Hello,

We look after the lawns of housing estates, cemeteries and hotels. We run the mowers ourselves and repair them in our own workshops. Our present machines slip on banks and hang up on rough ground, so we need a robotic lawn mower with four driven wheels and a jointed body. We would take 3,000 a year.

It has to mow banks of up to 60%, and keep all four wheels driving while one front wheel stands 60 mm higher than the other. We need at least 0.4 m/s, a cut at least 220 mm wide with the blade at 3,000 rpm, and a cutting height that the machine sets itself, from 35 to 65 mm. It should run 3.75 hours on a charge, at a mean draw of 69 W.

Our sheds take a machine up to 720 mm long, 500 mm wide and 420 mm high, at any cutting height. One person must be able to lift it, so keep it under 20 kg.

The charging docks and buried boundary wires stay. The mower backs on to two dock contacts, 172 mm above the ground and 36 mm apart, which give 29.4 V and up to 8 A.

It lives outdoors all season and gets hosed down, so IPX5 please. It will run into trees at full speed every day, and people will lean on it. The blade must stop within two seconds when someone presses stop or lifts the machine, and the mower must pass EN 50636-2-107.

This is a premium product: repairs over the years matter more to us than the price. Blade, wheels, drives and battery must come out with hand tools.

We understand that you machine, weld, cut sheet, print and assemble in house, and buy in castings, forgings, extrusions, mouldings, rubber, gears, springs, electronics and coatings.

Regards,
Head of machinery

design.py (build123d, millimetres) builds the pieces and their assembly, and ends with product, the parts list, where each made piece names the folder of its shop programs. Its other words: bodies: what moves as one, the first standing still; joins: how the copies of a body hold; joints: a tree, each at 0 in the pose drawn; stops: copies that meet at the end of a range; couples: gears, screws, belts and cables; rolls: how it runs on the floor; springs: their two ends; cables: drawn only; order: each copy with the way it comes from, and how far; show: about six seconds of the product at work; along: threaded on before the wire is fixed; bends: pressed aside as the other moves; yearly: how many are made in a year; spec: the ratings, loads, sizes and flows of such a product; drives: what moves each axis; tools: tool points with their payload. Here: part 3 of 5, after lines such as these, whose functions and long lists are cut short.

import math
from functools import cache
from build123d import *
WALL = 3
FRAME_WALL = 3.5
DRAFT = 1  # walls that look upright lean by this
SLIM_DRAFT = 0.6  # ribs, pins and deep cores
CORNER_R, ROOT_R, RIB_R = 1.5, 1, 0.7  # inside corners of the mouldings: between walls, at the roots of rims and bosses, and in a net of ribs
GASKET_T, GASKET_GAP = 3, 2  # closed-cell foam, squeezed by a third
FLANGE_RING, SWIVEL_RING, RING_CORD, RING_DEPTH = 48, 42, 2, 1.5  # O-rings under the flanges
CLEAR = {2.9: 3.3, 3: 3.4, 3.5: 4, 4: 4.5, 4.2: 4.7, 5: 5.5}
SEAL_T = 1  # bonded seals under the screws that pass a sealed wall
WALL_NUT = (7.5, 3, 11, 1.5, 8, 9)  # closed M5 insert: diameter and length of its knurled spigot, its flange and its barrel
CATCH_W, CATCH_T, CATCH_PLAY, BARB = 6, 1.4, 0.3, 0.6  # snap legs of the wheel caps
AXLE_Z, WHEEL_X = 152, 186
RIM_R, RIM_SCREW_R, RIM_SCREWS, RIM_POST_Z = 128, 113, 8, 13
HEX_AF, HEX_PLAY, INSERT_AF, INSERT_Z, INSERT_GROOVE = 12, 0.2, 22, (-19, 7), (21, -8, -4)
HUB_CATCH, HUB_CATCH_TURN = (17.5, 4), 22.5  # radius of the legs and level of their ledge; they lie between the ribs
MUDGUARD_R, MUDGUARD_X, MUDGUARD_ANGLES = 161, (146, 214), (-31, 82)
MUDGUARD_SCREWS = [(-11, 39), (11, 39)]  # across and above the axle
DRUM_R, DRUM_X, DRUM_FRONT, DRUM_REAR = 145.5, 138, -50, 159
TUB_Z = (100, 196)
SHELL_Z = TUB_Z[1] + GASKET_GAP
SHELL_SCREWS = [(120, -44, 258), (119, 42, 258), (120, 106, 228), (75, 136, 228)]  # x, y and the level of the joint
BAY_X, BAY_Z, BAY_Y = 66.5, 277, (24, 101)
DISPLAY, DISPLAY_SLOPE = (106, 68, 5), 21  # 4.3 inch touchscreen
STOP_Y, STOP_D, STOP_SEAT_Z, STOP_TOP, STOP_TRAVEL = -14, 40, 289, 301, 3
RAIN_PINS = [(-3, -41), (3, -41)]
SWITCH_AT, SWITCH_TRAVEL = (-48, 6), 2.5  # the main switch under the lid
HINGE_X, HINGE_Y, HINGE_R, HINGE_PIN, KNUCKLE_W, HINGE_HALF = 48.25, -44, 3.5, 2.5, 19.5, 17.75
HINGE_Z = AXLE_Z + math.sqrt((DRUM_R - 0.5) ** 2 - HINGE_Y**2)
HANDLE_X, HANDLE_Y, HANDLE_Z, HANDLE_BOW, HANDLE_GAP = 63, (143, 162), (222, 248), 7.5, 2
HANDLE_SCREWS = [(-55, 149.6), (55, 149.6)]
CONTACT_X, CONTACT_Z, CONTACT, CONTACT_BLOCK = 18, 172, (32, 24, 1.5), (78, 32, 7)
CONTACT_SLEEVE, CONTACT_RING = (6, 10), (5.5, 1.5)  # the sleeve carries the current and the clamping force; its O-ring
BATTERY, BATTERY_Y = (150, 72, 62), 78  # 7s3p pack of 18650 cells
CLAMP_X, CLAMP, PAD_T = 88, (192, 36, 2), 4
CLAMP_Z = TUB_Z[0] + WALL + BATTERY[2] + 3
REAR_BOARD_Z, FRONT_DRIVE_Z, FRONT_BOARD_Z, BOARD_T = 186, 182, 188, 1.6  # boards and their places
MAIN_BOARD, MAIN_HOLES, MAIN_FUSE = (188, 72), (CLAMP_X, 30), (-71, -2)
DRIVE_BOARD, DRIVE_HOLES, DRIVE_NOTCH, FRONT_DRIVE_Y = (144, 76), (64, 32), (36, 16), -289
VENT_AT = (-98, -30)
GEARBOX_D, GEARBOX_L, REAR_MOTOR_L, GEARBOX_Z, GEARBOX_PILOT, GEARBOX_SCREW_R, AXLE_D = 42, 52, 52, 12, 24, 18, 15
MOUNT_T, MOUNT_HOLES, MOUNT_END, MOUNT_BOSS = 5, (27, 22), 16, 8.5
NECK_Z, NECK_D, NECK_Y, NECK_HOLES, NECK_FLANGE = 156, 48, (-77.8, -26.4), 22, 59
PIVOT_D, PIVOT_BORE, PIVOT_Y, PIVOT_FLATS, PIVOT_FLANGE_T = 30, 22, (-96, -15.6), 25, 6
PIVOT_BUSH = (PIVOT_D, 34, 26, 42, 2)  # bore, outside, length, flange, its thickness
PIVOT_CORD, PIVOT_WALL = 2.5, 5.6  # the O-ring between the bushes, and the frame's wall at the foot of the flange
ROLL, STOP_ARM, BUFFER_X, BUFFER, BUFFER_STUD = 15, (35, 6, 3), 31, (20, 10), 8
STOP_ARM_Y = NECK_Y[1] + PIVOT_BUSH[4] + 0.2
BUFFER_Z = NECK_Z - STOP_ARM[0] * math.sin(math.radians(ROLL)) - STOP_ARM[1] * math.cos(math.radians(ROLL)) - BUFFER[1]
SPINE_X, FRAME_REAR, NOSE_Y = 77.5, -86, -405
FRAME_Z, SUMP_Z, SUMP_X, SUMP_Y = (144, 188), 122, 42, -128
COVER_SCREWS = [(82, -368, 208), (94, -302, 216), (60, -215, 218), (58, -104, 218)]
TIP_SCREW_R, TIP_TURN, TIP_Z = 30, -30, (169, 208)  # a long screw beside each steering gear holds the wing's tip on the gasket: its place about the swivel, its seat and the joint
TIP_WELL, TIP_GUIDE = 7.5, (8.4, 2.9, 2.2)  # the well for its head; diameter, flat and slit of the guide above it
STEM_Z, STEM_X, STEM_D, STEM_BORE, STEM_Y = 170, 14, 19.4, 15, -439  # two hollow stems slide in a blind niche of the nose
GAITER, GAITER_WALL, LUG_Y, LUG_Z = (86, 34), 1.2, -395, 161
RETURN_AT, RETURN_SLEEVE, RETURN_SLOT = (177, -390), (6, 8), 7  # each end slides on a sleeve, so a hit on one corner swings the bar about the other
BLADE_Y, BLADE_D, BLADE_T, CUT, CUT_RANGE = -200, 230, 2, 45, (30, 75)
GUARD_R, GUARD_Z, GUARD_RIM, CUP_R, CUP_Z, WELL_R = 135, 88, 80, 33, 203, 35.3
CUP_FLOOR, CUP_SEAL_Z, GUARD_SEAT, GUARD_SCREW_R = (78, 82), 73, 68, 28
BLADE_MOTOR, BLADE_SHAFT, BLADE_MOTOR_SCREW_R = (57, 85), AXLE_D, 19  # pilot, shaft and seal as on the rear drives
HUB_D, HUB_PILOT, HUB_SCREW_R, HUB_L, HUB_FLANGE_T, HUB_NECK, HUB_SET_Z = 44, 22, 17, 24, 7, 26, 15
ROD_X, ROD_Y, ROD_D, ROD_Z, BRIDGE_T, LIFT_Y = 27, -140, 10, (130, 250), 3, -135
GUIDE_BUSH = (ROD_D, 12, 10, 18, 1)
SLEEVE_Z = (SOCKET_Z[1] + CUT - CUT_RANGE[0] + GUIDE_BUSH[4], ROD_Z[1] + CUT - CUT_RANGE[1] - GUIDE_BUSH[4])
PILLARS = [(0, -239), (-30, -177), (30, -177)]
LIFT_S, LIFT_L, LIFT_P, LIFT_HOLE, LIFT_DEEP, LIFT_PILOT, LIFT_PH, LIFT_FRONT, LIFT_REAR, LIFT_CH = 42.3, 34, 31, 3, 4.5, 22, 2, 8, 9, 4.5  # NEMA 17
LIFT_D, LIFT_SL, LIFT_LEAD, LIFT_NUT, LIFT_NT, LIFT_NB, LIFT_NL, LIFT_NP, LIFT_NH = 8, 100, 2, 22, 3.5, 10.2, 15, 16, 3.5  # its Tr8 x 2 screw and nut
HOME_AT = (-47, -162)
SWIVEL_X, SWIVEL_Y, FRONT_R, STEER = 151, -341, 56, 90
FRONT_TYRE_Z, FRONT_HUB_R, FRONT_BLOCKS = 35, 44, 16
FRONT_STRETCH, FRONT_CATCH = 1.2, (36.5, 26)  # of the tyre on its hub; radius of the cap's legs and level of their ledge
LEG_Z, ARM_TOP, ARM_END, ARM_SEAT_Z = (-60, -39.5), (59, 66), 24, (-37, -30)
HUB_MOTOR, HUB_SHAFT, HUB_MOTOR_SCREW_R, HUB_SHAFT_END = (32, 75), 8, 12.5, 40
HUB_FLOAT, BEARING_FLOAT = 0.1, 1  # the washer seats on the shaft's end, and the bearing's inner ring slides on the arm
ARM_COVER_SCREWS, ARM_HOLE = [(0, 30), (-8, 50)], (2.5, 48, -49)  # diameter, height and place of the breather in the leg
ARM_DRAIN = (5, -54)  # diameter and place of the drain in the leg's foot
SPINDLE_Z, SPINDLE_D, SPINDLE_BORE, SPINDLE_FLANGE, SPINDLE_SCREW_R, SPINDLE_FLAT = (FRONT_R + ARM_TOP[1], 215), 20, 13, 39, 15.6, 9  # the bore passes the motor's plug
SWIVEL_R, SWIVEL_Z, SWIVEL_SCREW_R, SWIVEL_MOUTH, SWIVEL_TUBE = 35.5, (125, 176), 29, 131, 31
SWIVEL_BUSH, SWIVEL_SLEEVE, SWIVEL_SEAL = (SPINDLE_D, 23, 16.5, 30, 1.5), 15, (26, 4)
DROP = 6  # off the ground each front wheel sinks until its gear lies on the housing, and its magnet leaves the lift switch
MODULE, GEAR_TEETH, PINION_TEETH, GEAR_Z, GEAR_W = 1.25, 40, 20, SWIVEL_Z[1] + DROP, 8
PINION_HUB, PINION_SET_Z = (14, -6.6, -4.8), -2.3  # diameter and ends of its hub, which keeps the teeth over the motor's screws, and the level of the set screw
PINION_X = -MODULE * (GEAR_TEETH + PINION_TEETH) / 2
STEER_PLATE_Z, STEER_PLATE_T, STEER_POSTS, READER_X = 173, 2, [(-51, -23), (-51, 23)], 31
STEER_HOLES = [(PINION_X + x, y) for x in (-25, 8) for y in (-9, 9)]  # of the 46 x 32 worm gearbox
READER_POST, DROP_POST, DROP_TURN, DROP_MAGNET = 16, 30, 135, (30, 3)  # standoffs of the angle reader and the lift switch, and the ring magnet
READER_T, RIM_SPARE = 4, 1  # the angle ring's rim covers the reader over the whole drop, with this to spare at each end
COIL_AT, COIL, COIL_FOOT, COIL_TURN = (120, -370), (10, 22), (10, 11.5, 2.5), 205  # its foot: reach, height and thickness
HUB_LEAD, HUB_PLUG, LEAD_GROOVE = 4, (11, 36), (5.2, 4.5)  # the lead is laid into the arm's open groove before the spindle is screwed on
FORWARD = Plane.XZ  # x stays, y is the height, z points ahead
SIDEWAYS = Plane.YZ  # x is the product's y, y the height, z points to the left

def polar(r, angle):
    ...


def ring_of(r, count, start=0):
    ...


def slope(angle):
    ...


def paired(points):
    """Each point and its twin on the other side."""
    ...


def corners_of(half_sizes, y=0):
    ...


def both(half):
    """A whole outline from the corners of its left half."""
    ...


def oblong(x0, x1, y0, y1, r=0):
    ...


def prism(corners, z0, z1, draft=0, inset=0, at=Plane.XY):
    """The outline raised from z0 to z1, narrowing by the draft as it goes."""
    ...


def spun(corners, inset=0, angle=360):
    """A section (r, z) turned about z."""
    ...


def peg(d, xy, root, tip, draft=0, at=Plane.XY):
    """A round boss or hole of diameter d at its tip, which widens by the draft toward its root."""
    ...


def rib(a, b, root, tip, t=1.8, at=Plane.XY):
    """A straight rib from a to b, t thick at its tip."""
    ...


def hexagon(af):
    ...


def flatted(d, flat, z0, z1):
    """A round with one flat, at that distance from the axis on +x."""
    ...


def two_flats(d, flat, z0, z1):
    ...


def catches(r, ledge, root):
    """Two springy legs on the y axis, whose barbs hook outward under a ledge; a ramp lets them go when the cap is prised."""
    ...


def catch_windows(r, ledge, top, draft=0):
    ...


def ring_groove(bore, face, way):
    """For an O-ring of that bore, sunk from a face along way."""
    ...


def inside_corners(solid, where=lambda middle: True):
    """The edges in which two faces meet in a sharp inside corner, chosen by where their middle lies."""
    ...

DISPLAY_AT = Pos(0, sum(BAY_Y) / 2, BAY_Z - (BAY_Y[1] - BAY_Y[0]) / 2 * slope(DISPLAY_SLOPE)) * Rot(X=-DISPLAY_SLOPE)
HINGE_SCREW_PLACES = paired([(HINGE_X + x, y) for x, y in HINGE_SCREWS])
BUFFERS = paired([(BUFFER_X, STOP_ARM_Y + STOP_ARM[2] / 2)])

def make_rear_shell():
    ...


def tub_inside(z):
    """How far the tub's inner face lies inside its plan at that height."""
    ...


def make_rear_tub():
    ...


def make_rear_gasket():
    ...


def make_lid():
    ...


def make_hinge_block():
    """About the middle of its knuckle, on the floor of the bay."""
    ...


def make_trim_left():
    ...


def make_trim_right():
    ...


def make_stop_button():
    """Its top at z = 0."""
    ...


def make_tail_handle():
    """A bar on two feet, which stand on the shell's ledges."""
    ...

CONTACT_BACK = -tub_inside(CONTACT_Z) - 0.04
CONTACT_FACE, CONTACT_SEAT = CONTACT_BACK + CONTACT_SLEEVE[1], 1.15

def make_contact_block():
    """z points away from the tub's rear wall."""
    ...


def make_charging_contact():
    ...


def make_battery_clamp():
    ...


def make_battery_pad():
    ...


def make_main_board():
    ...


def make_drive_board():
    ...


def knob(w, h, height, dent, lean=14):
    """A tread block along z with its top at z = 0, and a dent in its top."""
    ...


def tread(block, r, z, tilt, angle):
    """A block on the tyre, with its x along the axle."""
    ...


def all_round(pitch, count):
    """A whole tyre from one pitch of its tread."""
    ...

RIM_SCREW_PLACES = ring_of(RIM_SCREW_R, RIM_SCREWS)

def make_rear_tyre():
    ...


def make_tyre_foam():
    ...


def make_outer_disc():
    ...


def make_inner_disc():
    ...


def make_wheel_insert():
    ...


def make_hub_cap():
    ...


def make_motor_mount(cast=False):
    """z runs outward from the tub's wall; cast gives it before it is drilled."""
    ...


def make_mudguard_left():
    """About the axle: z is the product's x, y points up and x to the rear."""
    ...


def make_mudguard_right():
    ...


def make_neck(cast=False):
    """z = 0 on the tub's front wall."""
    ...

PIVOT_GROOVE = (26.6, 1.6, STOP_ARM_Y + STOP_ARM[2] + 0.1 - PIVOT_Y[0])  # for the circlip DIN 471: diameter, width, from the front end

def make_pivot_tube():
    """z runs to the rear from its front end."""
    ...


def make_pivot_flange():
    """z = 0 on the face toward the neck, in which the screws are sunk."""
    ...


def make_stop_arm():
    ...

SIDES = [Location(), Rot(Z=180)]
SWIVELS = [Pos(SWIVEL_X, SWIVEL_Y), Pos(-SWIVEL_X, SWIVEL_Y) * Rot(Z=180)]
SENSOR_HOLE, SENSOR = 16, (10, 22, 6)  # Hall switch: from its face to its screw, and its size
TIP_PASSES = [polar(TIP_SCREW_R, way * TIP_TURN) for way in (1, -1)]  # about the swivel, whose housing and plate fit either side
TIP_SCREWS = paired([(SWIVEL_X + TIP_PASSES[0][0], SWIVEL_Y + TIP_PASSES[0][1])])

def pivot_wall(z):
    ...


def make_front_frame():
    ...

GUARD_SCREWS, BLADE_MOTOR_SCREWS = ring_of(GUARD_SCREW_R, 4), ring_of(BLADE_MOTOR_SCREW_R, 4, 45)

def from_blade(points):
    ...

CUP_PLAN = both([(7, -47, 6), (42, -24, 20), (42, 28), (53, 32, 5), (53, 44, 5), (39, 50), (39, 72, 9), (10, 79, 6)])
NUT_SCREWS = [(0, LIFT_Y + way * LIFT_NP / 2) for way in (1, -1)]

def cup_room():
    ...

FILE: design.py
def make_motor_cup(cast=False):
    """About the blade's axis; it takes the motor's heat to the air under the deck. cast gives it before it is machined."""
    under, (low, high), (floor, seat), rods = CUP_Z - FRAME_WALL, SLEEVE_Z, CUP_FLOOR, from_blade(paired([(ROD_X, ROD_Y)]))
    (home,), pillars, nut = from_blade([HOME_AT]), from_blade(PILLARS), from_blade(NUT_SCREWS)
    with BuildPart() as cup:
        add([peg(2 * CUP_R, (0, 0), CUP_Z, floor, SLIM_DRAFT), prism(CUP_PLAN, CUP_Z, under, DRAFT), peg(GEARBOX_PILOT + 4.4, (0, 0), floor + 1, CUP_SEAL_Z, 3)])
        add([*[peg(17, xy, CUP_Z, end, DRAFT) for xy in rods for end in (low, high)], *[peg(9, xy, under + 1, CUP_Z - 15, 2) for xy in pillars],
             *[rib((0.8 * x, 0.8 * y), (x, y), under + 1, CUP_Z - 14.5, 7.5) for x, y in pillars],
             *[peg(6.5, xy, under + 1, CUP_Z - 9, 3) for xy in nut], peg(9.5, home, under + 1, under - 3, 3),
             *[rib((side * 15, 28.5), (side * 23.5, 53), under + 1, low + 10, 2.2) for side in (1, -1)]])
        add([peg(9, xy, floor + 1, GUARD_SEAT, 2) for xy in GUARD_SCREWS] + [rib(polar(13, a), polar(GUARD_SCREW_R, a), floor + 1, CUP_SEAL_Z + 0.5, 2) for a in range(0, 360, 90)])  # the guard's feet
        add([cup_room(), peg(10.5, (0, LIFT_Y - BLADE_Y), CUP_Z, CUP_Z - 10, 3), peg(6.1, home, under - 3, under, 5)], mode=Mode.SUBTRACT)
        if cast:
            add([peg(GEARBOX_PILOT - 2.4, (0, 0), seat, CUP_SEAL_Z, 3), *[peg(8.6, xy, high, low, 1.4) for xy in rods]], mode=Mode.SUBTRACT)
        else:
            add([peg(GEARBOX_PILOT, (0, 0), seat, CUP_SEAL_Z), *[peg(GUIDE_BUSH[1], xy, high, low) for xy in rods], *[peg(CLEAR[4], xy, seat, floor) for xy in BLADE_MOTOR_SCREWS],
                 *[peg(4, xy, CUP_Z, CUP_Z - 9) for xy in pillars], *[peg(3, xy, CUP_Z, CUP_Z - 10) for xy in nut], *[peg(5, xy, GUARD_SEAT, floor - 0.5) for xy in GUARD_SCREWS]], mode=Mode.SUBTRACT)
            add([*[peg(3.3, xy, CUP_Z, CUP_Z - 11.5) for xy in pillars], *[peg(4.2, xy, GUARD_SEAT, floor + 1.5) for xy in GUARD_SCREWS]], mode=Mode.SUBTRACT)
    return cup.part


BLADE_EDGE = ((62, 20), (BLADE_D / 2 - 0.3, 8))  # ends of a cutting edge on the first point
BLADE_BEVEL, BLADE_LAND = 25, 0.3


def blade_edges():
    """The eight cutting edges, each with the steel on its left and drawn on past its ends."""
    a, b = (Vector(*p) for p in BLADE_EDGE)
    a, b = a + (a - b).normalized() * 9, b + (b - a).normalized() * 4
    pair = [(b, a), (Vector(a.X, -a.Y), Vector(b.X, -b.Y))]
    return [[tuple(p.rotate(Axis.Z, turn))[:2] for p in edge] for turn in range(0, 360, 90) for edge in pair]


def blade_plan():
    (x0, y0), (x1, y1) = BLADE_EDGE
    point = [(x0 - 8, -y0 + 7), (x0, -y0), (x1, -y1), (x1, y1), (x0, y0), (x0 - 8, y0 - 7), (19, 19, 22)]
    return [(*tuple(Vector(c[0], c[1]).rotate(Axis.Z, turn))[:2], *c[2:]) for turn in range(0, 360, 90) for c in point]


def make_blade():
    run = (BLADE_T + 1 - BLADE_LAND) / slope(BLADE_BEVEL)
    with BuildPart() as blade:
        add(prism(blade_plan(), 0, BLADE_T))
        add([peg(HUB_PILOT + 0.2, (0, 0), 0, BLADE_T), *[peg(CLEAR[5], xy, 0, BLADE_T) for xy in ring_of(HUB_SCREW_R, 4)]], mode=Mode.SUBTRACT)
        for a, b in blade_edges():
            along = Plane((*a, 0), x_dir=(a[1] - b[1], b[0] - a[0], 0), z_dir=(b[0] - a[0], b[1] - a[1], 0))
            add(prism([(-0.5, BLADE_LAND - 0.5 * slope(BLADE_BEVEL)), (run, BLADE_T + 1), (-0.5, BLADE_T + 1)], 0, math.dist(a, b), at=along), mode=Mode.SUBTRACT)
    return blade.part


def make_blade_hub():
    """z = 0 on the blade's upper face."""
    bore = BLADE_SHAFT / 2 + 0.01
    with BuildPart() as hub:
        add(spun([(bore, -BLADE_T), (HUB_PILOT / 2 - 0.5, -BLADE_T), (HUB_PILOT / 2, 0.5 - BLADE_T), (HUB_PILOT / 2, 0), (HUB_D / 2, 0), (HUB_D / 2, HUB_FLANGE_T), (HUB_NECK / 2, HUB_FLANGE_T),
                  (HUB_NECK / 2, HUB_L - 0.5), (HUB_NECK / 2 - 0.5, HUB_L), (bore, HUB_L)]))
        add([*[peg(5, xy, 0, HUB_FLANGE_T) for xy in ring_of(HUB_SCREW_R, 4)], peg(5, (0, HUB_SET_Z), 0, 20, at=SIDEWAYS)], mode=Mode.SUBTRACT)
    return hub.part


def make_lift_bridge():
    """About the lift screw."""
    with BuildPart() as bridge:
        with BuildSketch():
            RectangleRounded(2 * ROD_X + 18, LIFT_S + 2, 5)
            Circle(LIFT_PILOT / 2 + 0.1, mode=Mode.SUBTRACT)
            with Locations(*paired([(ROD_X, ROD_Y - LIFT_Y)])):
                Circle(CLEAR[5] / 2, mode=Mode.SUBTRACT)
            with GridLocations(LIFT_P, LIFT_P, 2, 2):
                Circle(CLEAR[3] / 2, mode=Mode.SUBTRACT)
        extrude(amount=BRIDGE_T)
    return bridge.part


# ---- Front wheel units
FRONT_TYRE = [(FRONT_HUB_R - FRONT_STRETCH, -FRONT_TYRE_Z), (49, -FRONT_TYRE_Z, 4), (54, 0, 200), (49, FRONT_TYRE_Z, 4), (FRONT_HUB_R - FRONT_STRETCH, FRONT_TYRE_Z)]
WHEEL_BEARING = (40, 52, 7)


def hub_keys(play=0.0):
    return [Rot(Z=30 + 60 * k) * prism(oblong(FRONT_HUB_R - 1.5, FRONT_HUB_R + 2, -1.5, 1.5), FRONT_TYRE_Z, 15, DRAFT, -play) for k in range(6)]


def front_tread():
    """One pitch of the tyre; the feet of its neighbours' blocks reach into it."""
    step = 360 / FRONT_BLOCKS
    # The blocks' flanks lean 30 degrees, so that four slides clear them
    rows = [(knob(8, 6.5, 4.4, None, 30), FRONT_R - 0.2, 6.5, 2, 1), (knob(10, 5.5, 4, oblong(-3.5, 3.5, -1.4, 1.4), 30), FRONT_R - 1.8, 20, 8, 3), (knob(4.6, 5.5, 3.6, None, 30), FRONT_R - 3.8, 30, 18, 1)]
    with BuildPart() as pitch:
        add(spun(FRONT_TYRE, angle=step))
        add([tread(block, r, side * z, side * tilt, (quarter / 4 + k) * step) for block, r, z, tilt, quarter in rows for side in (1, -1) for k in (0, 1 if quarter == 1 else -1)])
        add(spun(oblong(0, 60, -40, 40), angle=step), mode=Mode.INTERSECT)
    return pitch.part


@cache
def make_front_tyre():
    with BuildPart() as tyre:
        add(all_round(front_tread(), FRONT_BLOCKS))
        add(hub_keys(0.2), mode=Mode.SUBTRACT)
    return tyre.part


def make_front_hub(moulded=False):
    """moulded gives it before the seat of the bearing is bored."""
    z, r, (low, high), seat, (leg, ledge) = FRONT_TYRE_Z, FRONT_HUB_R, ARM_SEAT_Z, WHEEL_BEARING[1] / 2 - 0.04, FRONT_CATCH
    bore = [(seat - 0.5, high), (seat - 0.4, low)] if moulded else [(seat, high), (seat, low + 0.4), (seat + 0.4, low)]
    with BuildPart() as hub:
        add(spun([(0, z - 7), (7, z - 7), (7.2, z - WALL), (23.6, z - WALL), (24.4, high), *bore, (seat + 2.4, low), (seat + 3.1, z - WALL), (r - 3.1, z - WALL), (r - 2.2, -z), (r - 0.3, -z), (r + 0.4, z),
                  (36.3, z, 0.4), (36.2, z + 4), (35.8, z + 5), (34.6, z + 5), (34.4, z, ROOT_R), (7.2, z, ROOT_R), (7, HUB_SHAFT_END), (0, HUB_SHAFT_END)]))
        add([rib(polar(27, a), polar(r - 1.5, a), z - 2, 4 - z, 1.4) for a in range(0, 360, 60)])
        add([rib((0, side * (leg + 1)), (0, side * (r - 2)), z - 2, ledge, CATCH_W - 2) for side in (1, -1)])  # ledges for the cap
        fillet(inside_corners(hub.part, lambda p: p.Z > high + 0.5), ROOT_R)
        add(hub_keys())
        add([*catch_windows(leg, ledge, z, SLIM_DRAFT), prism(oblong(-4, 4, -r, r), z, z + 6, -DRAFT) - peg(40, (0, 0), z, z + 6)], mode=Mode.SUBTRACT)
        add(two_flats(HUB_SHAFT + 0.08, HUB_SHAFT / 2 - 0.96, z - 8, HUB_SHAFT_END), mode=Mode.SUBTRACT)
    return hub.part


def make_front_cap():
    z = FRONT_TYRE_Z
    with BuildPart() as cap:
        add(spun([(36.5, z), (39.2, z), (39, z + 9.5, 5), (23.2, z + 12.4), (23, z + 11.7), (22.2, z + 11.8), (22, z + 12.6), (0, z + 14.2), (0, z + 11.7), (22, z + 9.9), (36.3, z + 7.2, 2.5), (36.42, z + 4)]))
        add(catches(FRONT_CATCH[0] + 0.01, FRONT_CATCH[1], z))
    return cap.part


LEG_PLAN = both([(23, -23, 22.5), (23, 12, 30), (17, 34, 30), (17, 72, 5)])


def make_wheel_arm(cast=False):
    (back, face), (under, top), (low, high) = LEG_Z, ARM_TOP, ARM_SEAT_Z
    seat, shoulder, (wide, deep) = WHEEL_BEARING[0] / 2 - 0.01 + 0.5 * cast, low - BEARING_FLOAT, LEAD_GROOVE
    upright = Plane((0, 0, 0), x_dir=(1, 0, 0), z_dir=(0, 1, 0))
    with BuildPart() as arm:
        add(prism(LEG_PLAN, face, back, 1.5))
        add(spun([(0, face - 1), (21.7, face - 1), (21.6, shoulder), (seat + 0.1 * cast, shoulder), (seat, high + BEARING_FLOAT - 1.5 * cast), (19.7, high + 2), (18.9, ARM_END), (0, ARM_END)]))
        add(prism(oblong(-16.4, 16.4, under - 0.55, top + 0.75), face - 1, 18.5, 0.52))
        add([prism(LEG_PLAN, back, face - 3.5, 2, WALL) - [peg(7, xy, face, back - 1, 1.5) for xy in ARM_COVER_SCREWS], peg(HUB_MOTOR[0] + 0.5, (0, 0), face - 4, ARM_END - WALL, 1.2),
             prism(oblong(-wide / 2, wide / 2, top - deep, top + 9), face - 4, 19, -0.52, 0.05),
             prism(oblong(-wide / 2, wide / 2, top, top + 9), face - 4, back - 1, -1.5, 0.05)], mode=Mode.SUBTRACT)
        if not cast:
            add(prism(oblong(-20, 20, -25, 25), top, top + 2, at=upright), mode=Mode.SUBTRACT)
            add([peg(18.1, (0, 0), ARM_END - 4, ARM_END), *[peg(CLEAR[3], xy, ARM_END - 4, ARM_END) for xy in ring_of(HUB_MOTOR_SCREW_R, 4, 45)],
                 *[peg(3, xy, back, back + 7) for xy in ARM_COVER_SCREWS], *[peg(2.5, xy, back, back + 9) for xy in ARM_COVER_SCREWS],
                 *[peg(4, xy, top, under - 1, at=upright) for xy in ring_of(SPINDLE_SCREW_R, 4, 45)], *[peg(ARM_HOLE[0], ARM_HOLE[1:], side * 12, side * 20, at=SIDEWAYS) for side in (1, -1)]], mode=Mode.SUBTRACT)
            add(peg(ARM_DRAIN[0], (0, ARM_DRAIN[1]), -LEG_PLAN[0][1] - 2 * WALL, -LEG_PLAN[0][1], at=FORWARD), mode=Mode.SUBTRACT)
    return arm.part


def make_arm_cover():
    with BuildPart() as cover:
        add(prism(LEG_PLAN, 0, -2.5, 3, 0.5))
        add(prism(oblong(0.1 - LEAD_GROOVE[0] / 2, LEAD_GROOVE[0] / 2 - 0.1, 68.6, 71.3), 0, LEG_Z[1] - LEG_Z[0], 0.7))  # shuts the slot through which the lead is laid in
        add([peg(CLEAR[3], xy, 0, -3) for xy in ARM_COVER_SCREWS], mode=Mode.SUBTRACT)
    return cover.part


SPINDLE_L, SPINDLE_FLANGE_T = SPINDLE_Z[1] - SPINDLE_Z[0], 4
SPINDLE_SHOULDER, SPINDLE_SEAT, SPINDLE_BELL = (23, SWIVEL_MOUTH - SWIVEL_BUSH[4] - SPINDLE_Z[0]), SPINDLE_D - 0.05, 1.5
PLATE_TOP = STEER_PLATE_Z + STEER_PLATE_T
DROP_MAGNET_Z = PLATE_TOP + DROP_POST + SENSOR[2] / 2 + 1  # its lower pole lies just over the middle of the unipolar switch, where the field of 70 mT reverses within half of the drop
SPINDLE_GROOVE = (19, 1.3, DROP_MAGNET_Z + DROP_MAGNET[1] + 0.1 - SPINDLE_Z[0])  # for the circlip DIN 471
SPINDLE_FLAT_Z = GEAR_Z - SPINDLE_Z[0]


def make_spindle():
    r, (groove, width, z), (collar, high), bore = SPINDLE_SEAT / 2, SPINDLE_GROOVE, SPINDLE_SHOULDER, SPINDLE_BORE / 2
    with BuildPart() as spindle:
        add(spun([(bore, SPINDLE_BELL), (bore + SPINDLE_BELL, 0), (SPINDLE_FLANGE / 2, 0), (SPINDLE_FLANGE / 2, SPINDLE_FLANGE_T), (collar / 2, SPINDLE_FLANGE_T), (collar / 2, high), (r, high),
                  (r, z), (groove / 2, z), (groove / 2, z + width), (r, z + width), (r, SPINDLE_L - 0.6), (r - 0.6, SPINDLE_L), (bore, SPINDLE_L)]))
        add([*[prism(oblong(side * SPINDLE_FLAT, side * 12, -12, 12), SPINDLE_FLAT_Z, SPINDLE_L) for side in (1, -1)],
             *[peg(CLEAR[4], xy, 0, SPINDLE_FLANGE_T) for xy in ring_of(SPINDLE_SCREW_R, 4, 45)]], mode=Mode.SUBTRACT)
    return spindle.part


SWIVEL_SEAL_Z = SWIVEL_Z[1] - SWIVEL_SEAL[1] - 0.5


def make_swivel_housing(cast=False):
    (low, high), face, mouth, seat, r = SWIVEL_Z, FRAME_Z[0], SWIVEL_MOUTH, SWIVEL_SEAL_Z, SWIVEL_TUBE / 2
    places, bore, seal = ring_of(SWIVEL_SCREW_R, 3), SWIVEL_BUSH[1] / 2, SWIVEL_SEAL[0] / 2
    with BuildPart() as housing:
        add(spun([(0, mouth), (r - 0.3, mouth), (r + 0.3, face - 3.5, 1.5), (SWIVEL_R - 3.3, face - 3.5, 1.5), (SWIVEL_R - 2.4, low), (SWIVEL_R, low), (SWIVEL_R - 0.5, face), (r + 0.7, face), (r, high), (0, high)]))
        add([peg(9, xy, face - 1, face - 9, 3) for xy in places] + [rib(polar(SWIVEL_R - 1, a), polar(SWIVEL_R + 0.7, a), low, low + 6, 5) for a in range(0, 360, 30)])
        add([ring_groove(SWIVEL_RING, face, -1), *[peg(TIP_WELL, xy, low, face, 1.3) for xy in TIP_PASSES]], mode=Mode.SUBTRACT)
        if cast:
            add([peg(2 * bore - 3.4, (0, 0), mouth, seat + 0.6, 1.5), peg(2 * seal - 1.8, (0, 0), high, seat + 0.6, 5)], mode=Mode.SUBTRACT)
        else:
            add([spun([(0, mouth), (bore + 0.5, mouth), (bore, mouth + 0.5), (bore, seat - 0.4), (bore + 0.4, seat), (seal, seat), (seal, high - 0.4), (seal + 0.4, high), (0, high)]),
                 *[peg(4, xy, face, face - 10) for xy in places]], mode=Mode.SUBTRACT)
    return housing.part


def toothed(teeth, width):
    """A spur gear of 20 degrees with 0.2 of backlash."""
    pitch = MODULE * teeth / 2
    base, tip, root = pitch * math.cos(math.radians(20)), pitch + MODULE, pitch - 1.25 * MODULE

    def half_angle(r):
        pressure = math.acos(min(base / r, 1))
        return math.degrees((math.pi * MODULE / 4 - 0.1) / pitch + slope(20) - math.radians(20) - math.tan(pressure) + pressure)

    radii = [root, pitch - 0.3 * MODULE, tip]
    edges = []
    for k in range(teeth):
        up = [polar(r, 360 * k / teeth - half_angle(r)) for r in radii]
        down = [polar(r, 360 * k / teeth + half_angle(r)) for r in reversed(radii)]
        edges += [Edge.make_three_point_arc(*up), Edge.make_line(up[-1], down[0]), Edge.make_three_point_arc(*down), Edge.make_line(down[-1], polar(root, 360 * (k + 1) / teeth - half_angle(root)))]
    return Solid.extrude(Face(Wire(edges)), (0, 0, width))


def make_steering_gear():
    with BuildPart() as gear:
        add(toothed(GEAR_TEETH, GEAR_W))
        add([spun([(12.8, GEAR_W), (13, WALL), (20.3, WALL), (20.5, GEAR_W)]), two_flats(SPINDLE_D + 0.04, SPINDLE_FLAT + 0.04, 0, GEAR_W)], mode=Mode.SUBTRACT)
    return gear.part


def make_steering_pinion():
    """Its teeth reach down as the gear drops. The set screw lies in the gap that meshes only at full lock, below the track of a loaded wheel's gear."""
    d, low, high = PINION_HUB
    with BuildPart() as pinion:
        add([Pos(Z=high) * Rot(Z=180 / PINION_TEETH) * toothed(PINION_TEETH, GEAR_W - high), peg(d, (0, 0), low, high)])
        add([peg(6.02, (0, 0), low, GEAR_W), peg(3, (0, PINION_SET_Z), 0, d, at=SIDEWAYS)], mode=Mode.SUBTRACT)
    return pinion.part


DROP_SWITCH_R = DROP_MAGNET[0] / 2 + 1.5
SENSOR_POSTS = [(READER_X, 0), polar(DROP_SWITCH_R + SENSOR_HOLE, DROP_TURN)]


def make_steering_plate():
    """About the swivel's axis."""
    half = [(READER_X + 5, 7, 3), (12, 22, 20), (-20, 29, 20), (-57, 29, 4), (-69, 14, 4)]
    with BuildPart() as plate:
        add(prism([*half, *[(c[0], -c[1], *c[2:]) for c in reversed(half)]], 0, STEER_PLATE_T))
        holes = [(SWIVEL_TUBE + 0.4, (0, 0)), (10.4, (PINION_X, 0)), *[(CLEAR[3], xy) for xy in [*SENSOR_POSTS, *STEER_HOLES]], *[(CLEAR[3.5], xy) for xy in STEER_POSTS]]
        add([peg(d, xy, 0, STEER_PLATE_T) for d, xy in holes], mode=Mode.SUBTRACT)
        add([peg(TIP_GUIDE[0] + 2.6, xy, 0, STEER_PLATE_T) for xy in TIP_PASSES], mode=Mode.SUBTRACT)  # notches for the tip screw's guide
    return plate.part


# ---- Bought parts
def tube(bore, outside, z0, z1):
    with BuildPart() as ring:
        add(spun(oblong(bore / 2, outside / 2, z0, z1)))
    return ring.part


def turned(section):
    with BuildPart() as part:
        add(spun(section))
    return part.part


def button_screw(d, length):
    """ISO 7380."""
    head, high, key = {3: (5.7, 1.65, 2), 4: (7.6, 2.2, 2.5), 5: (9.5, 2.75, 3), 6: (10.5, 3.3, 4)}[d]
    with BuildPart() as screw:
        add(spun([(0, -length), (0.38 * d, -length), (d / 2, 0.12 * d - length), (d / 2, 0), (head / 2, 0), (head / 2, 0.15 * high), (0.4 * head, 0.62 * high), (0.22 * head + 0.3, high), (0, high)]))
        add(prism(hexagon(key), 0.4 * high, high), mode=Mode.SUBTRACT)
    return screw.part


def sunk_screw(d, length):
    """ISO 10642; z = 0 on top of its head."""
    with BuildPart() as screw:
        add(spun([(0, -length), (0.4 * d, -length), (d / 2, 0.1 * d - length), (d / 2, -0.62 * d), (1.12 * d, 0), (0, 0)]))
        add(prism(hexagon(0.6 * d), -0.44 * d, 0), mode=Mode.SUBTRACT)
    return screw.part


def tapping_screw(d, length):
    head, high = 1.9 * d, 0.83 * d
    with BuildPart() as screw:
        add(spun([(0, -length), (0.1 * d, -length), (d / 2, 0.8 * d - length), (d / 2, 0), (head / 2, 0), (head / 2, 0.58 * high), (0.32 * head, high), (0, high)]))
        add([Rot(Z=turn) * prism(oblong(-0.5 * d, 0.5 * d, -0.1 * d, 0.1 * d), 0.5 * high, high) for turn in (0, 90)], mode=Mode.SUBTRACT)
    return screw.part


def set_screw(d, length):
    with BuildPart() as screw:
        add(spun([(0, -length), (0.38 * d, -length), (d / 2, 0.12 * d - length), (d / 2, 0), (0, 0)]))
        add(prism(hexagon(d / 2), -0.45 * length, 0), mode=Mode.SUBTRACT)
    return screw.part


def lock_nut(d):
    af = {3: 5.5, 4: 7}[d]
    with BuildPart() as nut:
        add([prism(hexagon(af), 0, 0.8 * d), peg(af - 0.3, (0, 0), 0.7 * d, d + 1)])
        add(peg(d, (0, 0), 0, d + 1), mode=Mode.SUBTRACT)
    return nut.part


def make_ring_terminal():
    with BuildPart() as tag:
        add([peg(9, (0, 0), 0, 0.8), prism(oblong(-2, 2, 0, 9), 0, 0.8), peg(4.4, (0, 2.3), -8, -18, at=FORWARD)])
        add(peg(4.3, (0, 0), 0, 1), mode=Mode.SUBTRACT)
    return tag.part


def flanged_bush(bore, outside, length, flange, t):
    """Its flange stands on z = 0."""
    return turned([(bore / 2 + 0.02, t), (flange / 2, t), (flange / 2, 0), (outside / 2, 0), (outside / 2, t - length + 0.6), (outside / 2 - 0.3, t - length), (bore / 2 + 0.02, t - length)])


def circlip(t, lug, back, hole, wide, groove, gap):
    """DIN 471, with its gap toward -y."""
    inner, apart = groove / 2, gap / 2 + wide / 2
    with BuildPart() as ring:
        with BuildSketch() as flat:
            with Locations((0, 0.2 * back)):
                Circle(inner + 0.8 * back)
            with Locations((-apart, -0.6 * inner), (apart, -0.6 * inner)):
                Rectangle(wide, inner + lug, align=(Align.CENTER, Align.MAX))
            Circle(inner + lug, mode=Mode.INTERSECT)
            Circle(inner, mode=Mode.SUBTRACT)
            Rectangle(gap, inner + 2 * lug, align=(Align.CENTER, Align.MAX), mode=Mode.SUBTRACT)
            fillet(flat.vertices(), 0.15 * back)
            with Locations(*paired([(apart, -math.sqrt((inner + lug - hole) ** 2 - apart**2))])):
                Circle(hole / 2, mode=Mode.SUBTRACT)  # for the pliers
        extrude(amount=t)
    return ring.part


ROD_THREAD = 14


def make_guide_rod():
    length, r = ROD_Z[1] - ROD_Z[0], ROD_D / 2 - 0.02
    with BuildPart() as rod:
        add(spun([(0, 0), (r - 0.5, 0), (r, 0.5), (r, length - 0.5), (r - 0.5, length), (0, length)]))
        add([peg(5, (0, 0), 0, ROD_THREAD), peg(5, (0, 0), length, length - ROD_THREAD)], mode=Mode.SUBTRACT)
    return rod.part


def bearing_rings(bore, outside, width):
    split = bore + 0.32 * (outside - bore)
    return tube(bore, split, 0, width), turned([(split / 2 + 0.05, 0.3), (outside / 2 - 1.6, 0.3), (outside / 2 - 1.6, 0), (outside / 2, 0), (outside / 2, width), (outside / 2 - 1.6, width), (outside / 2 - 1.6, width - 0.3), (split / 2 + 0.05, width - 0.3)])


def o_ring(bore, cord=RING_CORD, stretch=0.3):
    with BuildPart() as ring:
        Torus(bore / 2 + cord / 2 + stretch, cord / 2)
    return ring.part


def make_axle_seal():
    return turned([(AXLE_D / 2, 1), (AXLE_D / 2, 2), (9.5, 4), (9.5, 5), (GEARBOX_PILOT / 2, 5), (GEARBOX_PILOT / 2, 0), (10.8, 0), (10.8, 3), (10, 3), (8.6, 1)])


def make_spindle_seal():
    """Its lip has no spring, so that the wheel's weight draws the spindle through it."""
    r, (outside, t) = SPINDLE_SEAT / 2, SWIVEL_SEAL
    return turned([(r, 0.8), (r, 1.4), (r + 1.2, t - 0.8), (r + 1.2, t), (outside / 2, t), (outside / 2, 0), (outside / 2 - 1, 0), (outside / 2 - 1, t - 1.4), (r + 1.6, t - 1.4), (r + 0.7, 0.8)])


def make_wall_nut():
    """z = 0 under its flange; the spigot points to -z."""
    spigot, reach, flange, t, barrel, length = WALL_NUT
    return turned([(2.5, -reach), (spigot / 2 - 0.3, -reach), (spigot / 2, 0.5 - reach), (spigot / 2, 0), (flange / 2, 0), (flange / 2, t), (barrel / 2, t), (barrel / 2, length), (0, length), (0, length - 1.5), (2.5, length - 1.5)])


def make_rear_gearmotor():
    """z = 0 on its mounting face."""
    r, back = GEARBOX_D / 2, -GEARBOX_L - REAR_MOTOR_L
    with BuildPart() as motor:
        add(spun([(0, back), (r - 1, back, 1.5), (r - 1, -GEARBOX_L), (r, -GEARBOX_L), (r, -8.6), (r - 0.5, -8.3), (r, -8), (r, 0), (GEARBOX_PILOT / 2 - 0.02, 0), (GEARBOX_PILOT / 2 - 0.02, 2), (AXLE_D / 2 + 0.05, 2), (AXLE_D / 2 + 0.05, -24), (0, -24)]))
        add([peg(4, xy, 0, -8) for xy in ring_of(GEARBOX_SCREW_R, 4, 45)], mode=Mode.SUBTRACT)
    return motor.part


AXLE_ENDS = [WHEEL_X + z - DRUM_X - GEARBOX_Z for z in INSERT_Z]


def make_rear_axle():
    shoulder, end = AXLE_ENDS
    with BuildPart() as axle:
        add([peg(AXLE_D, (0, 0), -23.9, shoulder), prism(hexagon(HEX_AF), shoulder, end - 0.5)])
        add(peg(6, (0, 0), end, end - 18), mode=Mode.SUBTRACT)
    return axle.part


def make_hub_motor():
    (d, length), shaft = HUB_MOTOR, HUB_SHAFT / 2 + 0.05
    with BuildPart() as motor:
        add(spun([(0, -length), (d / 2 - 0.5, -length, 1), (d / 2 - 0.5, -36), (d / 2, -36), (d / 2, 0), (9, 0), (9, 2), (shaft, 2), (shaft, -16), (0, -16)]))
        add([peg(3, xy, 0, -6) for xy in ring_of(HUB_MOTOR_SCREW_R, 4, 45)], mode=Mode.SUBTRACT)
    return motor.part


HUB_MOTOR_Z = ARM_END - WALL


def make_hub_shaft():
    flat, end = FRONT_TYRE_Z - 7 - HUB_MOTOR_Z, HUB_SHAFT_END + HUB_FLOAT - HUB_MOTOR_Z
    with BuildPart() as shaft:
        add([peg(HUB_SHAFT, (0, 0), -15.9, flat), two_flats(HUB_SHAFT, HUB_SHAFT / 2 - 1, flat, end)])
        add(peg(4, (0, 0), end, end - 12), mode=Mode.SUBTRACT)
    return shaft.part


BLADE_MOTOR_Z = CUP_FLOOR[1]


def make_blade_motor():
    (d, length), shaft = BLADE_MOTOR, BLADE_SHAFT / 2 + 0.05
    with BuildPart() as motor:
        add(spun([(shaft, -2), (GEARBOX_PILOT / 2 - 0.02, -2), (GEARBOX_PILOT / 2 - 0.02, 0), (d / 2, 0), (d / 2, 12), (d / 2 - 0.6, 12), (d / 2 - 0.6, 62), (d / 2, 62), (d / 2, length, 2), (0, length), (0, 40), (shaft, 40)]))
        add([peg(4, xy, 0, 8) for xy in BLADE_MOTOR_SCREWS], mode=Mode.SUBTRACT)
    return motor.part


BLADE_SHAFT_END = CUT - BLADE_MOTOR_Z


def make_blade_shaft():
    end = BLADE_SHAFT_END
    with BuildPart() as shaft:
        add([peg(BLADE_SHAFT, (0, 0), 39.9, end + 22), flatted(BLADE_SHAFT, BLADE_SHAFT / 2 - 0.5, end, end + 22)])
        add(peg(6, (0, 0), end, end + 18), mode=Mode.SUBTRACT)
    return shaft.part


LIFT_SCREWS = corners_of((LIFT_P / 2, LIFT_P / 2))
LIFT_SOCKET_Z, NUT_MID = LIFT_REAR * 0.6 - LIFT_L, (LIFT_SL + LIFT_PH) / 2
NUT_SEAT = NUT_MID + LIFT_NL / 2 - 1.5 - LIFT_NT


def make_lift_motor():
    """Its two end caps; the screw points along +z."""
    with BuildPart() as caps:
        with Locations((0, 0, -LIFT_FRONT / 2)):
            Box(LIFT_S, LIFT_S, LIFT_FRONT)
        with Locations((0, 0, LIFT_REAR / 2 - LIFT_L)):
            Box(LIFT_S, LIFT_S, LIFT_REAR)
        chamfer(caps.edges().filter_by(Axis.Z), LIFT_CH)
        with Locations((0, 0, LIFT_PH / 2)):
            Cylinder(LIFT_PILOT / 2, LIFT_PH)
        with Locations((0, 0, LIFT_PH)):
            Hole(LIFT_D / 2 + 0.1, LIFT_PH + LIFT_FRONT - 1)
        with Locations(*LIFT_SCREWS):
            Hole(LIFT_HOLE / 2, LIFT_DEEP)
        with Locations(*[(x, y, -LIFT_L + 0.6) for x, y in LIFT_SCREWS]):
            Cylinder((LIFT_S - LIFT_P) / 4, 1.2, mode=Mode.SUBTRACT)  # the case screws' heads lie in these
        with Locations((0, -LIFT_S / 2, LIFT_SOCKET_Z)):
            Box(16, 12, 5, mode=Mode.SUBTRACT)  # socket for the leads' plug
        with Locations(*[Location((2 * k - 5, -LIFT_S / 2 + 3.5, LIFT_SOCKET_Z), (90, 0, 0)) for k in range(6)]):
            Cylinder(0.3, 5.5)  # its six pins
    return caps.part


def make_lift_stator():
    with BuildPart() as stator:
        with Locations((0, 0, (LIFT_REAR - LIFT_L - LIFT_FRONT) / 2)):
            Box(LIFT_S, LIFT_S, LIFT_L - LIFT_FRONT - LIFT_REAR)
        chamfer(stator.edges().filter_by(Axis.Z), LIFT_CH)
    return stator.part

def make_lift_screw():
    low = 1.2 - LIFT_FRONT
    with BuildPart() as screw:
        with Locations((0, 0, (LIFT_SL + low) / 2)):
            Cylinder(LIFT_D / 2, LIFT_SL - low)
        chamfer(screw.edges().group_by(Axis.Z)[-1], 0.8)
    return screw.part


def make_lift_nut():
    with BuildPart() as nut:
        with Locations((0, 0, NUT_MID)):
            Cylinder(LIFT_NB / 2, LIFT_NL)
        with Locations((0, 0, NUT_SEAT + LIFT_NT / 2)):
            Cylinder(LIFT_NUT / 2, LIFT_NT)
            with PolarLocations(LIFT_NP / 2, 4):
                Cylinder(LIFT_NH / 2, LIFT_NT, mode=Mode.SUBTRACT)
        with Locations((0, 0, NUT_MID)):
            Cylinder(LIFT_D / 2 + 0.05, LIFT_NL, mode=Mode.SUBTRACT)
    return nut.part


def make_steering_motor():
    """Worm gearbox 46 x 32 x 25 with its motor and encoder; the shaft stands on z."""
    with BuildPart() as motor:
        add([prism(oblong(-31.5, 14.5, -16, 16, 3), -25, 0), peg(10, (0, 0), 0, 0.8), peg(24.4, (0, -12.5), -31, -68, at=SIDEWAYS)])
        add([peg(6.1, (0, 0), 1, -20), *[peg(3, (x - PINION_X, y), 0, -5) for x, y in STEER_HOLES]], mode=Mode.SUBTRACT)
    return motor.part


def make_steering_shaft():
    with BuildPart() as shaft:
        add([peg(6, (0, 0), -19.9, 2), flatted(6, 2.5, 2, 14)])
    return shaft.part


ANGLE_Z, ANGLE_SET_Z = PLATE_TOP + READER_POST, DROP_MAGNET_Z - 3


def make_angle_ring():
    bore, hub, low, high = SPINDLE_D / 2 + 0.02, 13.5, GEAR_Z + GEAR_W, ANGLE_Z + READER_T + DROP + RIM_SPARE
    with BuildPart() as ring:
        add(spun([(bore, low), (19, low), (19, high), (hub, high), (hub, DROP_MAGNET_Z), (bore, DROP_MAGNET_Z)]))
        add(peg(3, (0, ANGLE_SET_Z), 0, 15, at=SIDEWAYS), mode=Mode.SUBTRACT)
    return ring.part


def make_angle_reader():
    with BuildPart() as reader:
        add(prism(oblong(19.8, READER_X + 4, -6, 6, 1), 0, READER_T))
        add(peg(CLEAR[3], (READER_X, 0), 0, READER_T), mode=Mode.SUBTRACT)
    return reader.part


def make_hall_sensor():
    with BuildPart() as sensor:
        add(prism(oblong(-SENSOR[0] / 2, SENSOR[0] / 2, 0, SENSOR[1], 1), 0, SENSOR[2]))
        add([peg(CLEAR[2.9], (0, SENSOR_HOLE), 0, SENSOR[2]), prism(oblong(-6, 6, SENSOR_HOLE - 4, 23), 3, SENSOR[2])], mode=Mode.SUBTRACT)
    return sensor.part


def make_boundary_coil():
    reach, high, t = COIL_FOOT
    with BuildPart() as coil:
        add([peg(COIL[0], (0, 0), 0, COIL[1]), prism(oblong(0, reach + 3.5, -3.5, 3.5, 1), high, high + t)])
        add(peg(CLEAR[2.9], (reach, 0), high, high + t), mode=Mode.SUBTRACT)
    return coil.part


def make_spindle_grommet():
    """z = 0 on the spindle's end."""
    r, lead = SPINDLE_BORE / 2, HUB_LEAD / 2
    return turned([(lead, 2), (r + 1.5, 2), (r + 1.5, 0), (r + 0.25, 0), (r + 0.25, -5), (r - 0.5, -6), (lead, -6)])


def slab(size, r, holes=(), d=0):
    with BuildPart() as unit:
        add(prism(oblong(-size[0] / 2, size[0] / 2, -size[1] / 2, size[1] / 2, r), 0, size[2]))
        if holes:
            add([peg(d, xy, 0, size[2]) for xy in holes] + [peg(2.2 * d, xy, 3, size[2]) for xy in holes], mode=Mode.SUBTRACT)
    return unit.part


def make_battery():
    with BuildPart() as pack:
        add(slab(BATTERY, 4))
        fillet(pack.edges().group_by(Axis.Z)[0], 2)
    return pack.part


def make_stop_switch():
    """16 mm panel switch; z = 0 on the panel."""
    return turned([(0, -30), (7, -30), (7, -16), (8, -16), (8, 0), (9.5, 0), (9.5, 1.2), (4.05, 1.2), (4.05, -6 - STOP_TRAVEL), (0, -6 - STOP_TRAVEL)])


def make_main_switch():
    """16 mm latching panel switch; z = 0 on the panel."""
    return turned([(0, -33), (4, -33), (4, -26), (7, -26), (7, -15), (8, -15), (8, 0), (9, 0), (9, 1.2), (8.2, 2), (6.1, 2), (6.1, -0.5 - SWITCH_TRAVEL), (0, -0.5 - SWITCH_TRAVEL)])


def panel_nut(d, af):
    with BuildPart() as nut:
        add(prism(hexagon(af), 0, 3))
        add(peg(d, (0, 0), 0, 3), mode=Mode.SUBTRACT)
    return nut.part


def standoff(d, af, length, stud):
    with BuildPart() as pillar:
        add([prism(hexagon(af), 0, length), peg(d, (0, 0), 0, -stud)])
        add(peg(d, (0, 0), length, length - 2.5 * d), mode=Mode.SUBTRACT)
    return pillar.part


def make_buffer():
    """Rubber bonded between a striking plate and a foot plate with a stud."""
    r, h = BUFFER[0] / 2, BUFFER[1]
    return turned([(0, -BUFFER_STUD), (2.5, -BUFFER_STUD), (2.5, 0), (r, 0), (r, 1.5), (r - 0.5, h / 2), (r, h - 1.5), (r, h), (0, h)])


def make_coupling():
    """A round plug in its socket, each on its own lead."""
    r, length, lead = HUB_PLUG[0] / 2, HUB_PLUG[1], HUB_LEAD / 2
    half = [(lead, 0), (lead + 1, 0), (r - 0.8, 7), (r - 0.8, 12), (r, 12)]
    return turned([*half, *[(u, length - z) for u, z in reversed(half)]])


def make_vent():
    return turned([(0, -5), (8.5, -5, 1.5), (8.5, 0), (6, 0), (6, 8), (4, 8), (4, -2), (0, -2)])


# ---- Places
def up(points, z=None):
    """Screws whose heads look up, or parts that stand there."""
    return [Pos(p[0], p[1], p[2] if z is None else z) for p in points]


def down(points, z=None):
    return [place * Rot(X=180) for place in up(points, z)]


def each(frames, places):
    return [frame * place for frame in frames for place in places]


OUTWARD, AHEAD = Location(SIDEWAYS), Location(FORWARD)
AXLES = [side * Pos(0, 0, AXLE_Z) * OUTWARD for side in SIDES]
REAR_WHEELS, MOUNTS = each(AXLES, [Pos(Z=WHEEL_X)]), each(AXLES, [Pos(Z=DRUM_X)])
GEARMOTORS = each(MOUNTS, [Pos(Z=GEARBOX_Z)])
FRONT_WHEELS = each(SWIVELS, [Pos(Z=FRONT_R) * OUTWARD])
STEER_MOTORS = each(SWIVELS, [Pos(PINION_X, 0, STEER_PLATE_Z)])
NECK_AT, PIVOT_AT = Pos(0, DRUM_FRONT, NECK_Z) * AHEAD, Pos(0, 0, NECK_Z) * AHEAD
CUTTER_AT, LIFT_AT, TAIL_AT = Pos(0, BLADE_Y), Pos(0, LIFT_Y, ROD_Z[1] + BRIDGE_T) * Rot(Y=180), Pos(0, DRUM_REAR, CONTACT_Z) * Rot(Z=180) * AHEAD
NECK_BOLTS, RODS = corners_of((NECK_HOLES, NECK_HOLES)), paired([(ROD_X, ROD_Y)])
TUB_NUTS = each(MOUNTS, down([(x, y, -tub_inside(AXLE_Z + y) - 0.06) for x, y in corners_of(MOUNT_HOLES)])) + each([NECK_AT], down([(x, y, -tub_inside(NECK_Z + y) - 0.06) for x, y in NECK_BOLTS]))
PIVOT_NUTS = each([PIVOT_AT], up([(x, y, pivot_wall(NECK_Z + y) + 0.06 - FRAME_REAR) for x, y in NECK_BOLTS]))
SHELL_SEATS, COVER_SEATS = (down([(x, y, z - WALL) for x, y, z in paired(places)]) for places in (SHELL_SCREWS, COVER_SCREWS))
HANDLE_SEATS, BLADE_MOTOR_SEATS = down(HANDLE_SCREWS, HANDLE_Z[0] - WALL), each([CUTTER_AT], down(BLADE_MOTOR_SCREWS, CUP_FLOOR[0]))
CONTACT_PLACES = paired([(CONTACT_X, 0)])
PINIONS = each(SWIVELS, [Pos(PINION_X, 0, GEAR_Z) * Rot(Z=180)])
SWIVEL_SEATS, GEARBOX_SEATS = each(SWIVELS, up(ring_of(SWIVEL_SCREW_R, 3), FRAME_Z[0] + FRAME_WALL)), each(MOUNTS, up(ring_of(GEARBOX_SCREW_R, 4, 45), MOUNT_END))
RETURNS, UNDER_HEAD = down(paired([RETURN_AT]), LUG_Z), Pos(Z=SEAL_T)
STEMS = each([AHEAD], up(paired([(STEM_X, STEM_Z)]), 0))
DROP_SWITCHES = each(SWIVELS, [Rot(Z=DROP_TURN - 90) * Pos(0, DROP_SWITCH_R, PLATE_TOP + DROP_POST)])
TIP_SEATS = down(TIP_SCREWS, TIP_Z[0])
LOOP_R, LOOP_FRONT, LOOP_CORNER, LOOP_Z = 26, 23, 10, 230  # above its spindle each front motor's lead lies in a slack loop, which takes up the steering
COUPLING_X, COUPLING_Y, COUPLING_Z = 120, SWIVEL_Y + LOOP_R, 225  # the outer end of each front motor's plug and socket


if __name__ == "__main__":
    rear_tyre, outer_disc, inner_disc, front_tyre = make_rear_tyre(), make_outer_disc(), make_inner_disc(), make_front_tyre()
    wheel_insert, hub_cap, motor_mount, hinge_block, drive_board = make_wheel_insert(), make_hub_cap(), make_motor_mount(), make_hinge_block(), make_drive_board()
    front_hub, front_cap, wheel_arm, arm_cover, spindle = make_front_hub(), make_front_cap(), make_wheel_arm(), make_arm_cover(), make_spindle()
    swivel_housing, steering_gear, steering_pinion, steering_plate = make_swivel_housing(), make_steering_gear(), make_steering_pinion(), make_steering_plate()
    wheel_inner, wheel_outer = bearing_rings(*WHEEL_BEARING)
    large, medium, small = tapping_screw(4.2, 16), tapping_screw(3.5, 9.5), tapping_screw(2.9, 9.5)
    m3, m4, m5, washer = button_screw(3, 6), button_screw(4, 10), button_screw(5, 12), tube(5.7, 10, 0, SEAL_T)
    small_seal, large_seal, m6, m6_washer = tube(4.5, 7, 0, SEAL_T), tube(4.9, 8.6, 0, SEAL_T), button_screw(6, 16), tube(6.4, 18, 0, 1.6)
    tyre_foam, wall_nut, hall_sensor, axle_seal = make_tyre_foam(), make_wall_nut(), make_hall_sensor(), make_axle_seal()
    assembly = Compound(children=[
        Location() * make_rear_tub(),  # Rear tub-1
        Location((0, 0, SHELL_Z - GASKET_T)) * make_rear_gasket(),  # Rear gasket-1
        Location() * make_rear_shell(),  # Rear shell-1
        *[place * large_seal for place in SHELL_SEATS],  # Shell washer
        *[place * UNDER_HEAD * large for place in SHELL_SEATS],  # Shell screw
        Location((*VENT_AT, TUB_Z[0])) * make_vent(),  # Vent-1
        Location((*VENT_AT, TUB_Z[0] + WALL)) * panel_nut(12, 15),  # Vent nut-1
        Location() * make_trim_left(),  # Trim left-1
        Location() * make_trim_right(),  # Trim right-1
        Location() * make_lid(),  # Lid-1
        *[place * hinge_block for place in up(paired([(HINGE_X, 0)]), 0)],  # Hinge block
        *[place * small for place in up(HINGE_SCREW_PLACES, BAY_Z + 2.5)],  # Hinge screw
        *[Pos(x - 15, HINGE_Y, HINGE_Z) * OUTWARD * turned([(0, 0), (1, 0), (HINGE_PIN / 2, 0.25), (HINGE_PIN / 2, 29.75), (1, 30), (0, 30)]) for x in (HINGE_X, -HINGE_X)],  # Hinge pin
        DISPLAY_AT * slab(DISPLAY, 3),  # Touchscreen-1
        Location((0, STOP_Y, STOP_SEAT_Z)) * make_stop_switch(),  # Stop switch-1
        Location((0, STOP_Y, STOP_SEAT_Z)) * turned([(0, -6), (4, -6), (4, STOP_TOP - 2.2 - STOP_SEAT_Z), (0, STOP_TOP - 2.2 - STOP_SEAT_Z)]),  # Stop plunger-1
        Location((*SWITCH_AT, BAY_Z)) * make_main_switch(),  # Main switch-1
        Location((*SWITCH_AT, BAY_Z)) * turned([(0, -0.5), (6, -0.5), (6, 2.2, 0.4), (0, 2.2)]),  # Switch button-1
        *[place * panel_nut(16, 19) for place in up([(0, STOP_Y, STOP_SEAT_Z - WALL - 3), (*SWITCH_AT, BAY_Z - WALL - 3)])],  # Switch nut
        Location((0, STOP_Y, STOP_TOP)) * make_stop_button(),  # Stop button-1
        *[place * turned([(0, 0), (1.2, 0), (1.5, 0.3), (1.5, 11.7), (1.2, 12), (0, 12)]) for place in up(RAIN_PINS, 278)],  # Rain electrode
        Location() * make_tail_handle(),  # Tail handle-1
        *[place * large_seal for place in HANDLE_SEATS],  # Handle washer
        *[place * UNDER_HEAD * large for place in HANDLE_SEATS],  # Handle screw
        TAIL_AT * make_contact_block(),  # Contact block-1
        *[place * tube(4.2, CONTACT_SLEEVE[0], CONTACT_BACK, CONTACT_FACE) for place in each([TAIL_AT], up(CONTACT_PLACES, 0))],  # Contact sleeve
        *[place * o_ring(*CONTACT_RING, 0.1) for place in each([TAIL_AT], up(CONTACT_PLACES, CONTACT_SEAT / 2))],  # Contact O-ring
        *[place * make_charging_contact() for place in each([TAIL_AT], up(CONTACT_PLACES, CONTACT_FACE))],  # Charging contact
        *[place * button_screw(4, 20) for place in each([TAIL_AT], up(CONTACT_PLACES, CONTACT_FACE + CONTACT[2]))],  # Contact screw
        *[place * Rot(Z=turn) * make_ring_terminal() for place, turn in zip(each([TAIL_AT], down(CONTACT_PLACES, CONTACT_BACK)), (-90, 90))],  # Ring terminal
        *[place * lock_nut(4) for place in each([TAIL_AT], down(CONTACT_PLACES, CONTACT_BACK - 0.8))],  # Contact nut
        Location((0, BATTERY_Y, TUB_Z[0] + WALL)) * make_battery(),  # Battery-1
        Location((0, BATTERY_Y, CLAMP_Z - 3.5)) * make_battery_pad(),  # Battery pad-1
        Location((0, BATTERY_Y, CLAMP_Z)) * make_battery_clamp(),  # Battery clamp-1
        *[place * tapping_screw(4.2, 13) for place in up(paired([(CLAMP_X, BATTERY_Y)]), CLAMP_Z + CLAMP[2])],  # Clamp screw
        Location((0, BATTERY_Y, REAR_BOARD_Z)) * make_main_board(),  # Main board-1
        *[place * drive_board for place in (Pos(0, 0, REAR_BOARD_Z), Pos(0, FRONT_DRIVE_Y, FRONT_DRIVE_Z))],  # Drive board
        *[place * medium for place in up(corners_of(MAIN_HOLES, BATTERY_Y) + corners_of(DRIVE_HOLES), REAR_BOARD_Z + BOARD_T)],  # Rear board screw
        *[place * motor_mount for place in MOUNTS],  # Motor mount
        *[place * o_ring(FLANGE_RING) for place in each([*MOUNTS, NECK_AT], [Pos(Z=RING_DEPTH / 2)])],  # Mount O-ring
        *[place * axle_seal for place in each(MOUNTS, [Pos(Z=MOUNT_END)])],  # Axle seal
        *[place * make_rear_gearmotor() for place in GEARMOTORS],  # Rear gearmotor
        *[place * make_rear_axle() for place in GEARMOTORS],  # Rear axle
        *[place * small_seal for place in GEARBOX_SEATS],  # Gearbox washer
        *[place * UNDER_HEAD * m4 for place in GEARBOX_SEATS],  # Gearbox screw
        *[place * wall_nut for place in TUB_NUTS],  # Tub insert
        *[place * button_screw(5, 16) for place in each(MOUNTS, up(corners_of(MOUNT_HOLES), MOUNT_BOSS)) + each([NECK_AT], up(NECK_BOLTS, MOUNT_BOSS))],  # Tub screw
        AXLES[0] * make_mudguard_left(),  # Mudguard left-1
        AXLES[0] * make_mudguard_right(),  # Mudguard right-1
        *[place * button_screw(4, 8) for place in each(AXLES, up(MUDGUARD_SCREWS, MUDGUARD_X[0] + 0.5))],  # Mudguard screw
        *[place * rear_tyre for place in REAR_WHEELS],  # Rear tyre
        *[place * tyre_foam for place in REAR_WHEELS],  # Tyre foam
        *[place * outer_disc for place in REAR_WHEELS],  # Outer disc
        *[place * inner_disc for place in REAR_WHEELS],  # Inner disc
        *[place * wheel_insert for place in REAR_WHEELS],  # Wheel insert
        *[place * Rot(Z=HUB_CATCH_TURN) * hub_cap for place in REAR_WHEELS],  # Hub cap
        *[place * tapping_screw(3.5, 13) for place in each(REAR_WHEELS, down(RIM_SCREW_PLACES, RIM_POST_Z - WALL))],  # Disc screw
        *[place * m6_washer for place in each(REAR_WHEELS, [Pos(Z=INSERT_Z[1])])],  # Axle washer
        *[place * m6 for place in each(REAR_WHEELS, [Pos(Z=INSERT_Z[1] + 1.6)])],  # Axle screw
        NECK_AT * make_neck(),  # Neck-1
        *[place * flanged_bush(*PIVOT_BUSH) for place in each([PIVOT_AT], up([(0, 0, -NECK_Y[0])]) + down([(0, 0, -NECK_Y[1])]))],  # Pivot bush
        PIVOT_AT * Pos(Z=-sum(NECK_Y) / 2) * o_ring(PIVOT_D, PIVOT_CORD, -0.25),  # Pivot O-ring-1
        PIVOT_AT * Pos(Z=-PIVOT_Y[0]) * Rot(X=180) * make_pivot_tube(),  # Pivot tube-1
        PIVOT_AT * Pos(Z=-FRAME_REAR - PIVOT_FLANGE_T) * make_pivot_flange(),  # Pivot flange-1
        PIVOT_AT * Pos(Z=RING_DEPTH / 2 - FRAME_REAR) * o_ring(FLANGE_RING),  # Flange O-ring-1
        PIVOT_AT * Pos(Z=-STOP_ARM_Y - STOP_ARM[2]) * make_stop_arm(),  # Stop arm-1
        PIVOT_AT * Pos(Z=-PIVOT_Y[0] - PIVOT_GROOVE[2] - 1.55) * circlip(1.5, 4.7, 3.2, 2, 4, PIVOT_GROOVE[0], 4.2),  # Pivot circlip-1
        *[place * tube(5, 6, -BUFFER_STUD, 0) for place in up(BUFFERS, BUFFER_Z)],  # Buffer insert
        *[place * make_buffer() for place in up(BUFFERS, BUFFER_Z)],  # Roll buffer
        *[place * wall_nut for place in PIVOT_NUTS],  # Frame insert
        *[place * sunk_screw(5, 16) for place in each([PIVOT_AT], down(NECK_BOLTS, -FRAME_REAR - PIVOT_FLANGE_T))],  # Pivot screw
        Location() * make_front_frame(),  # Front frame-1
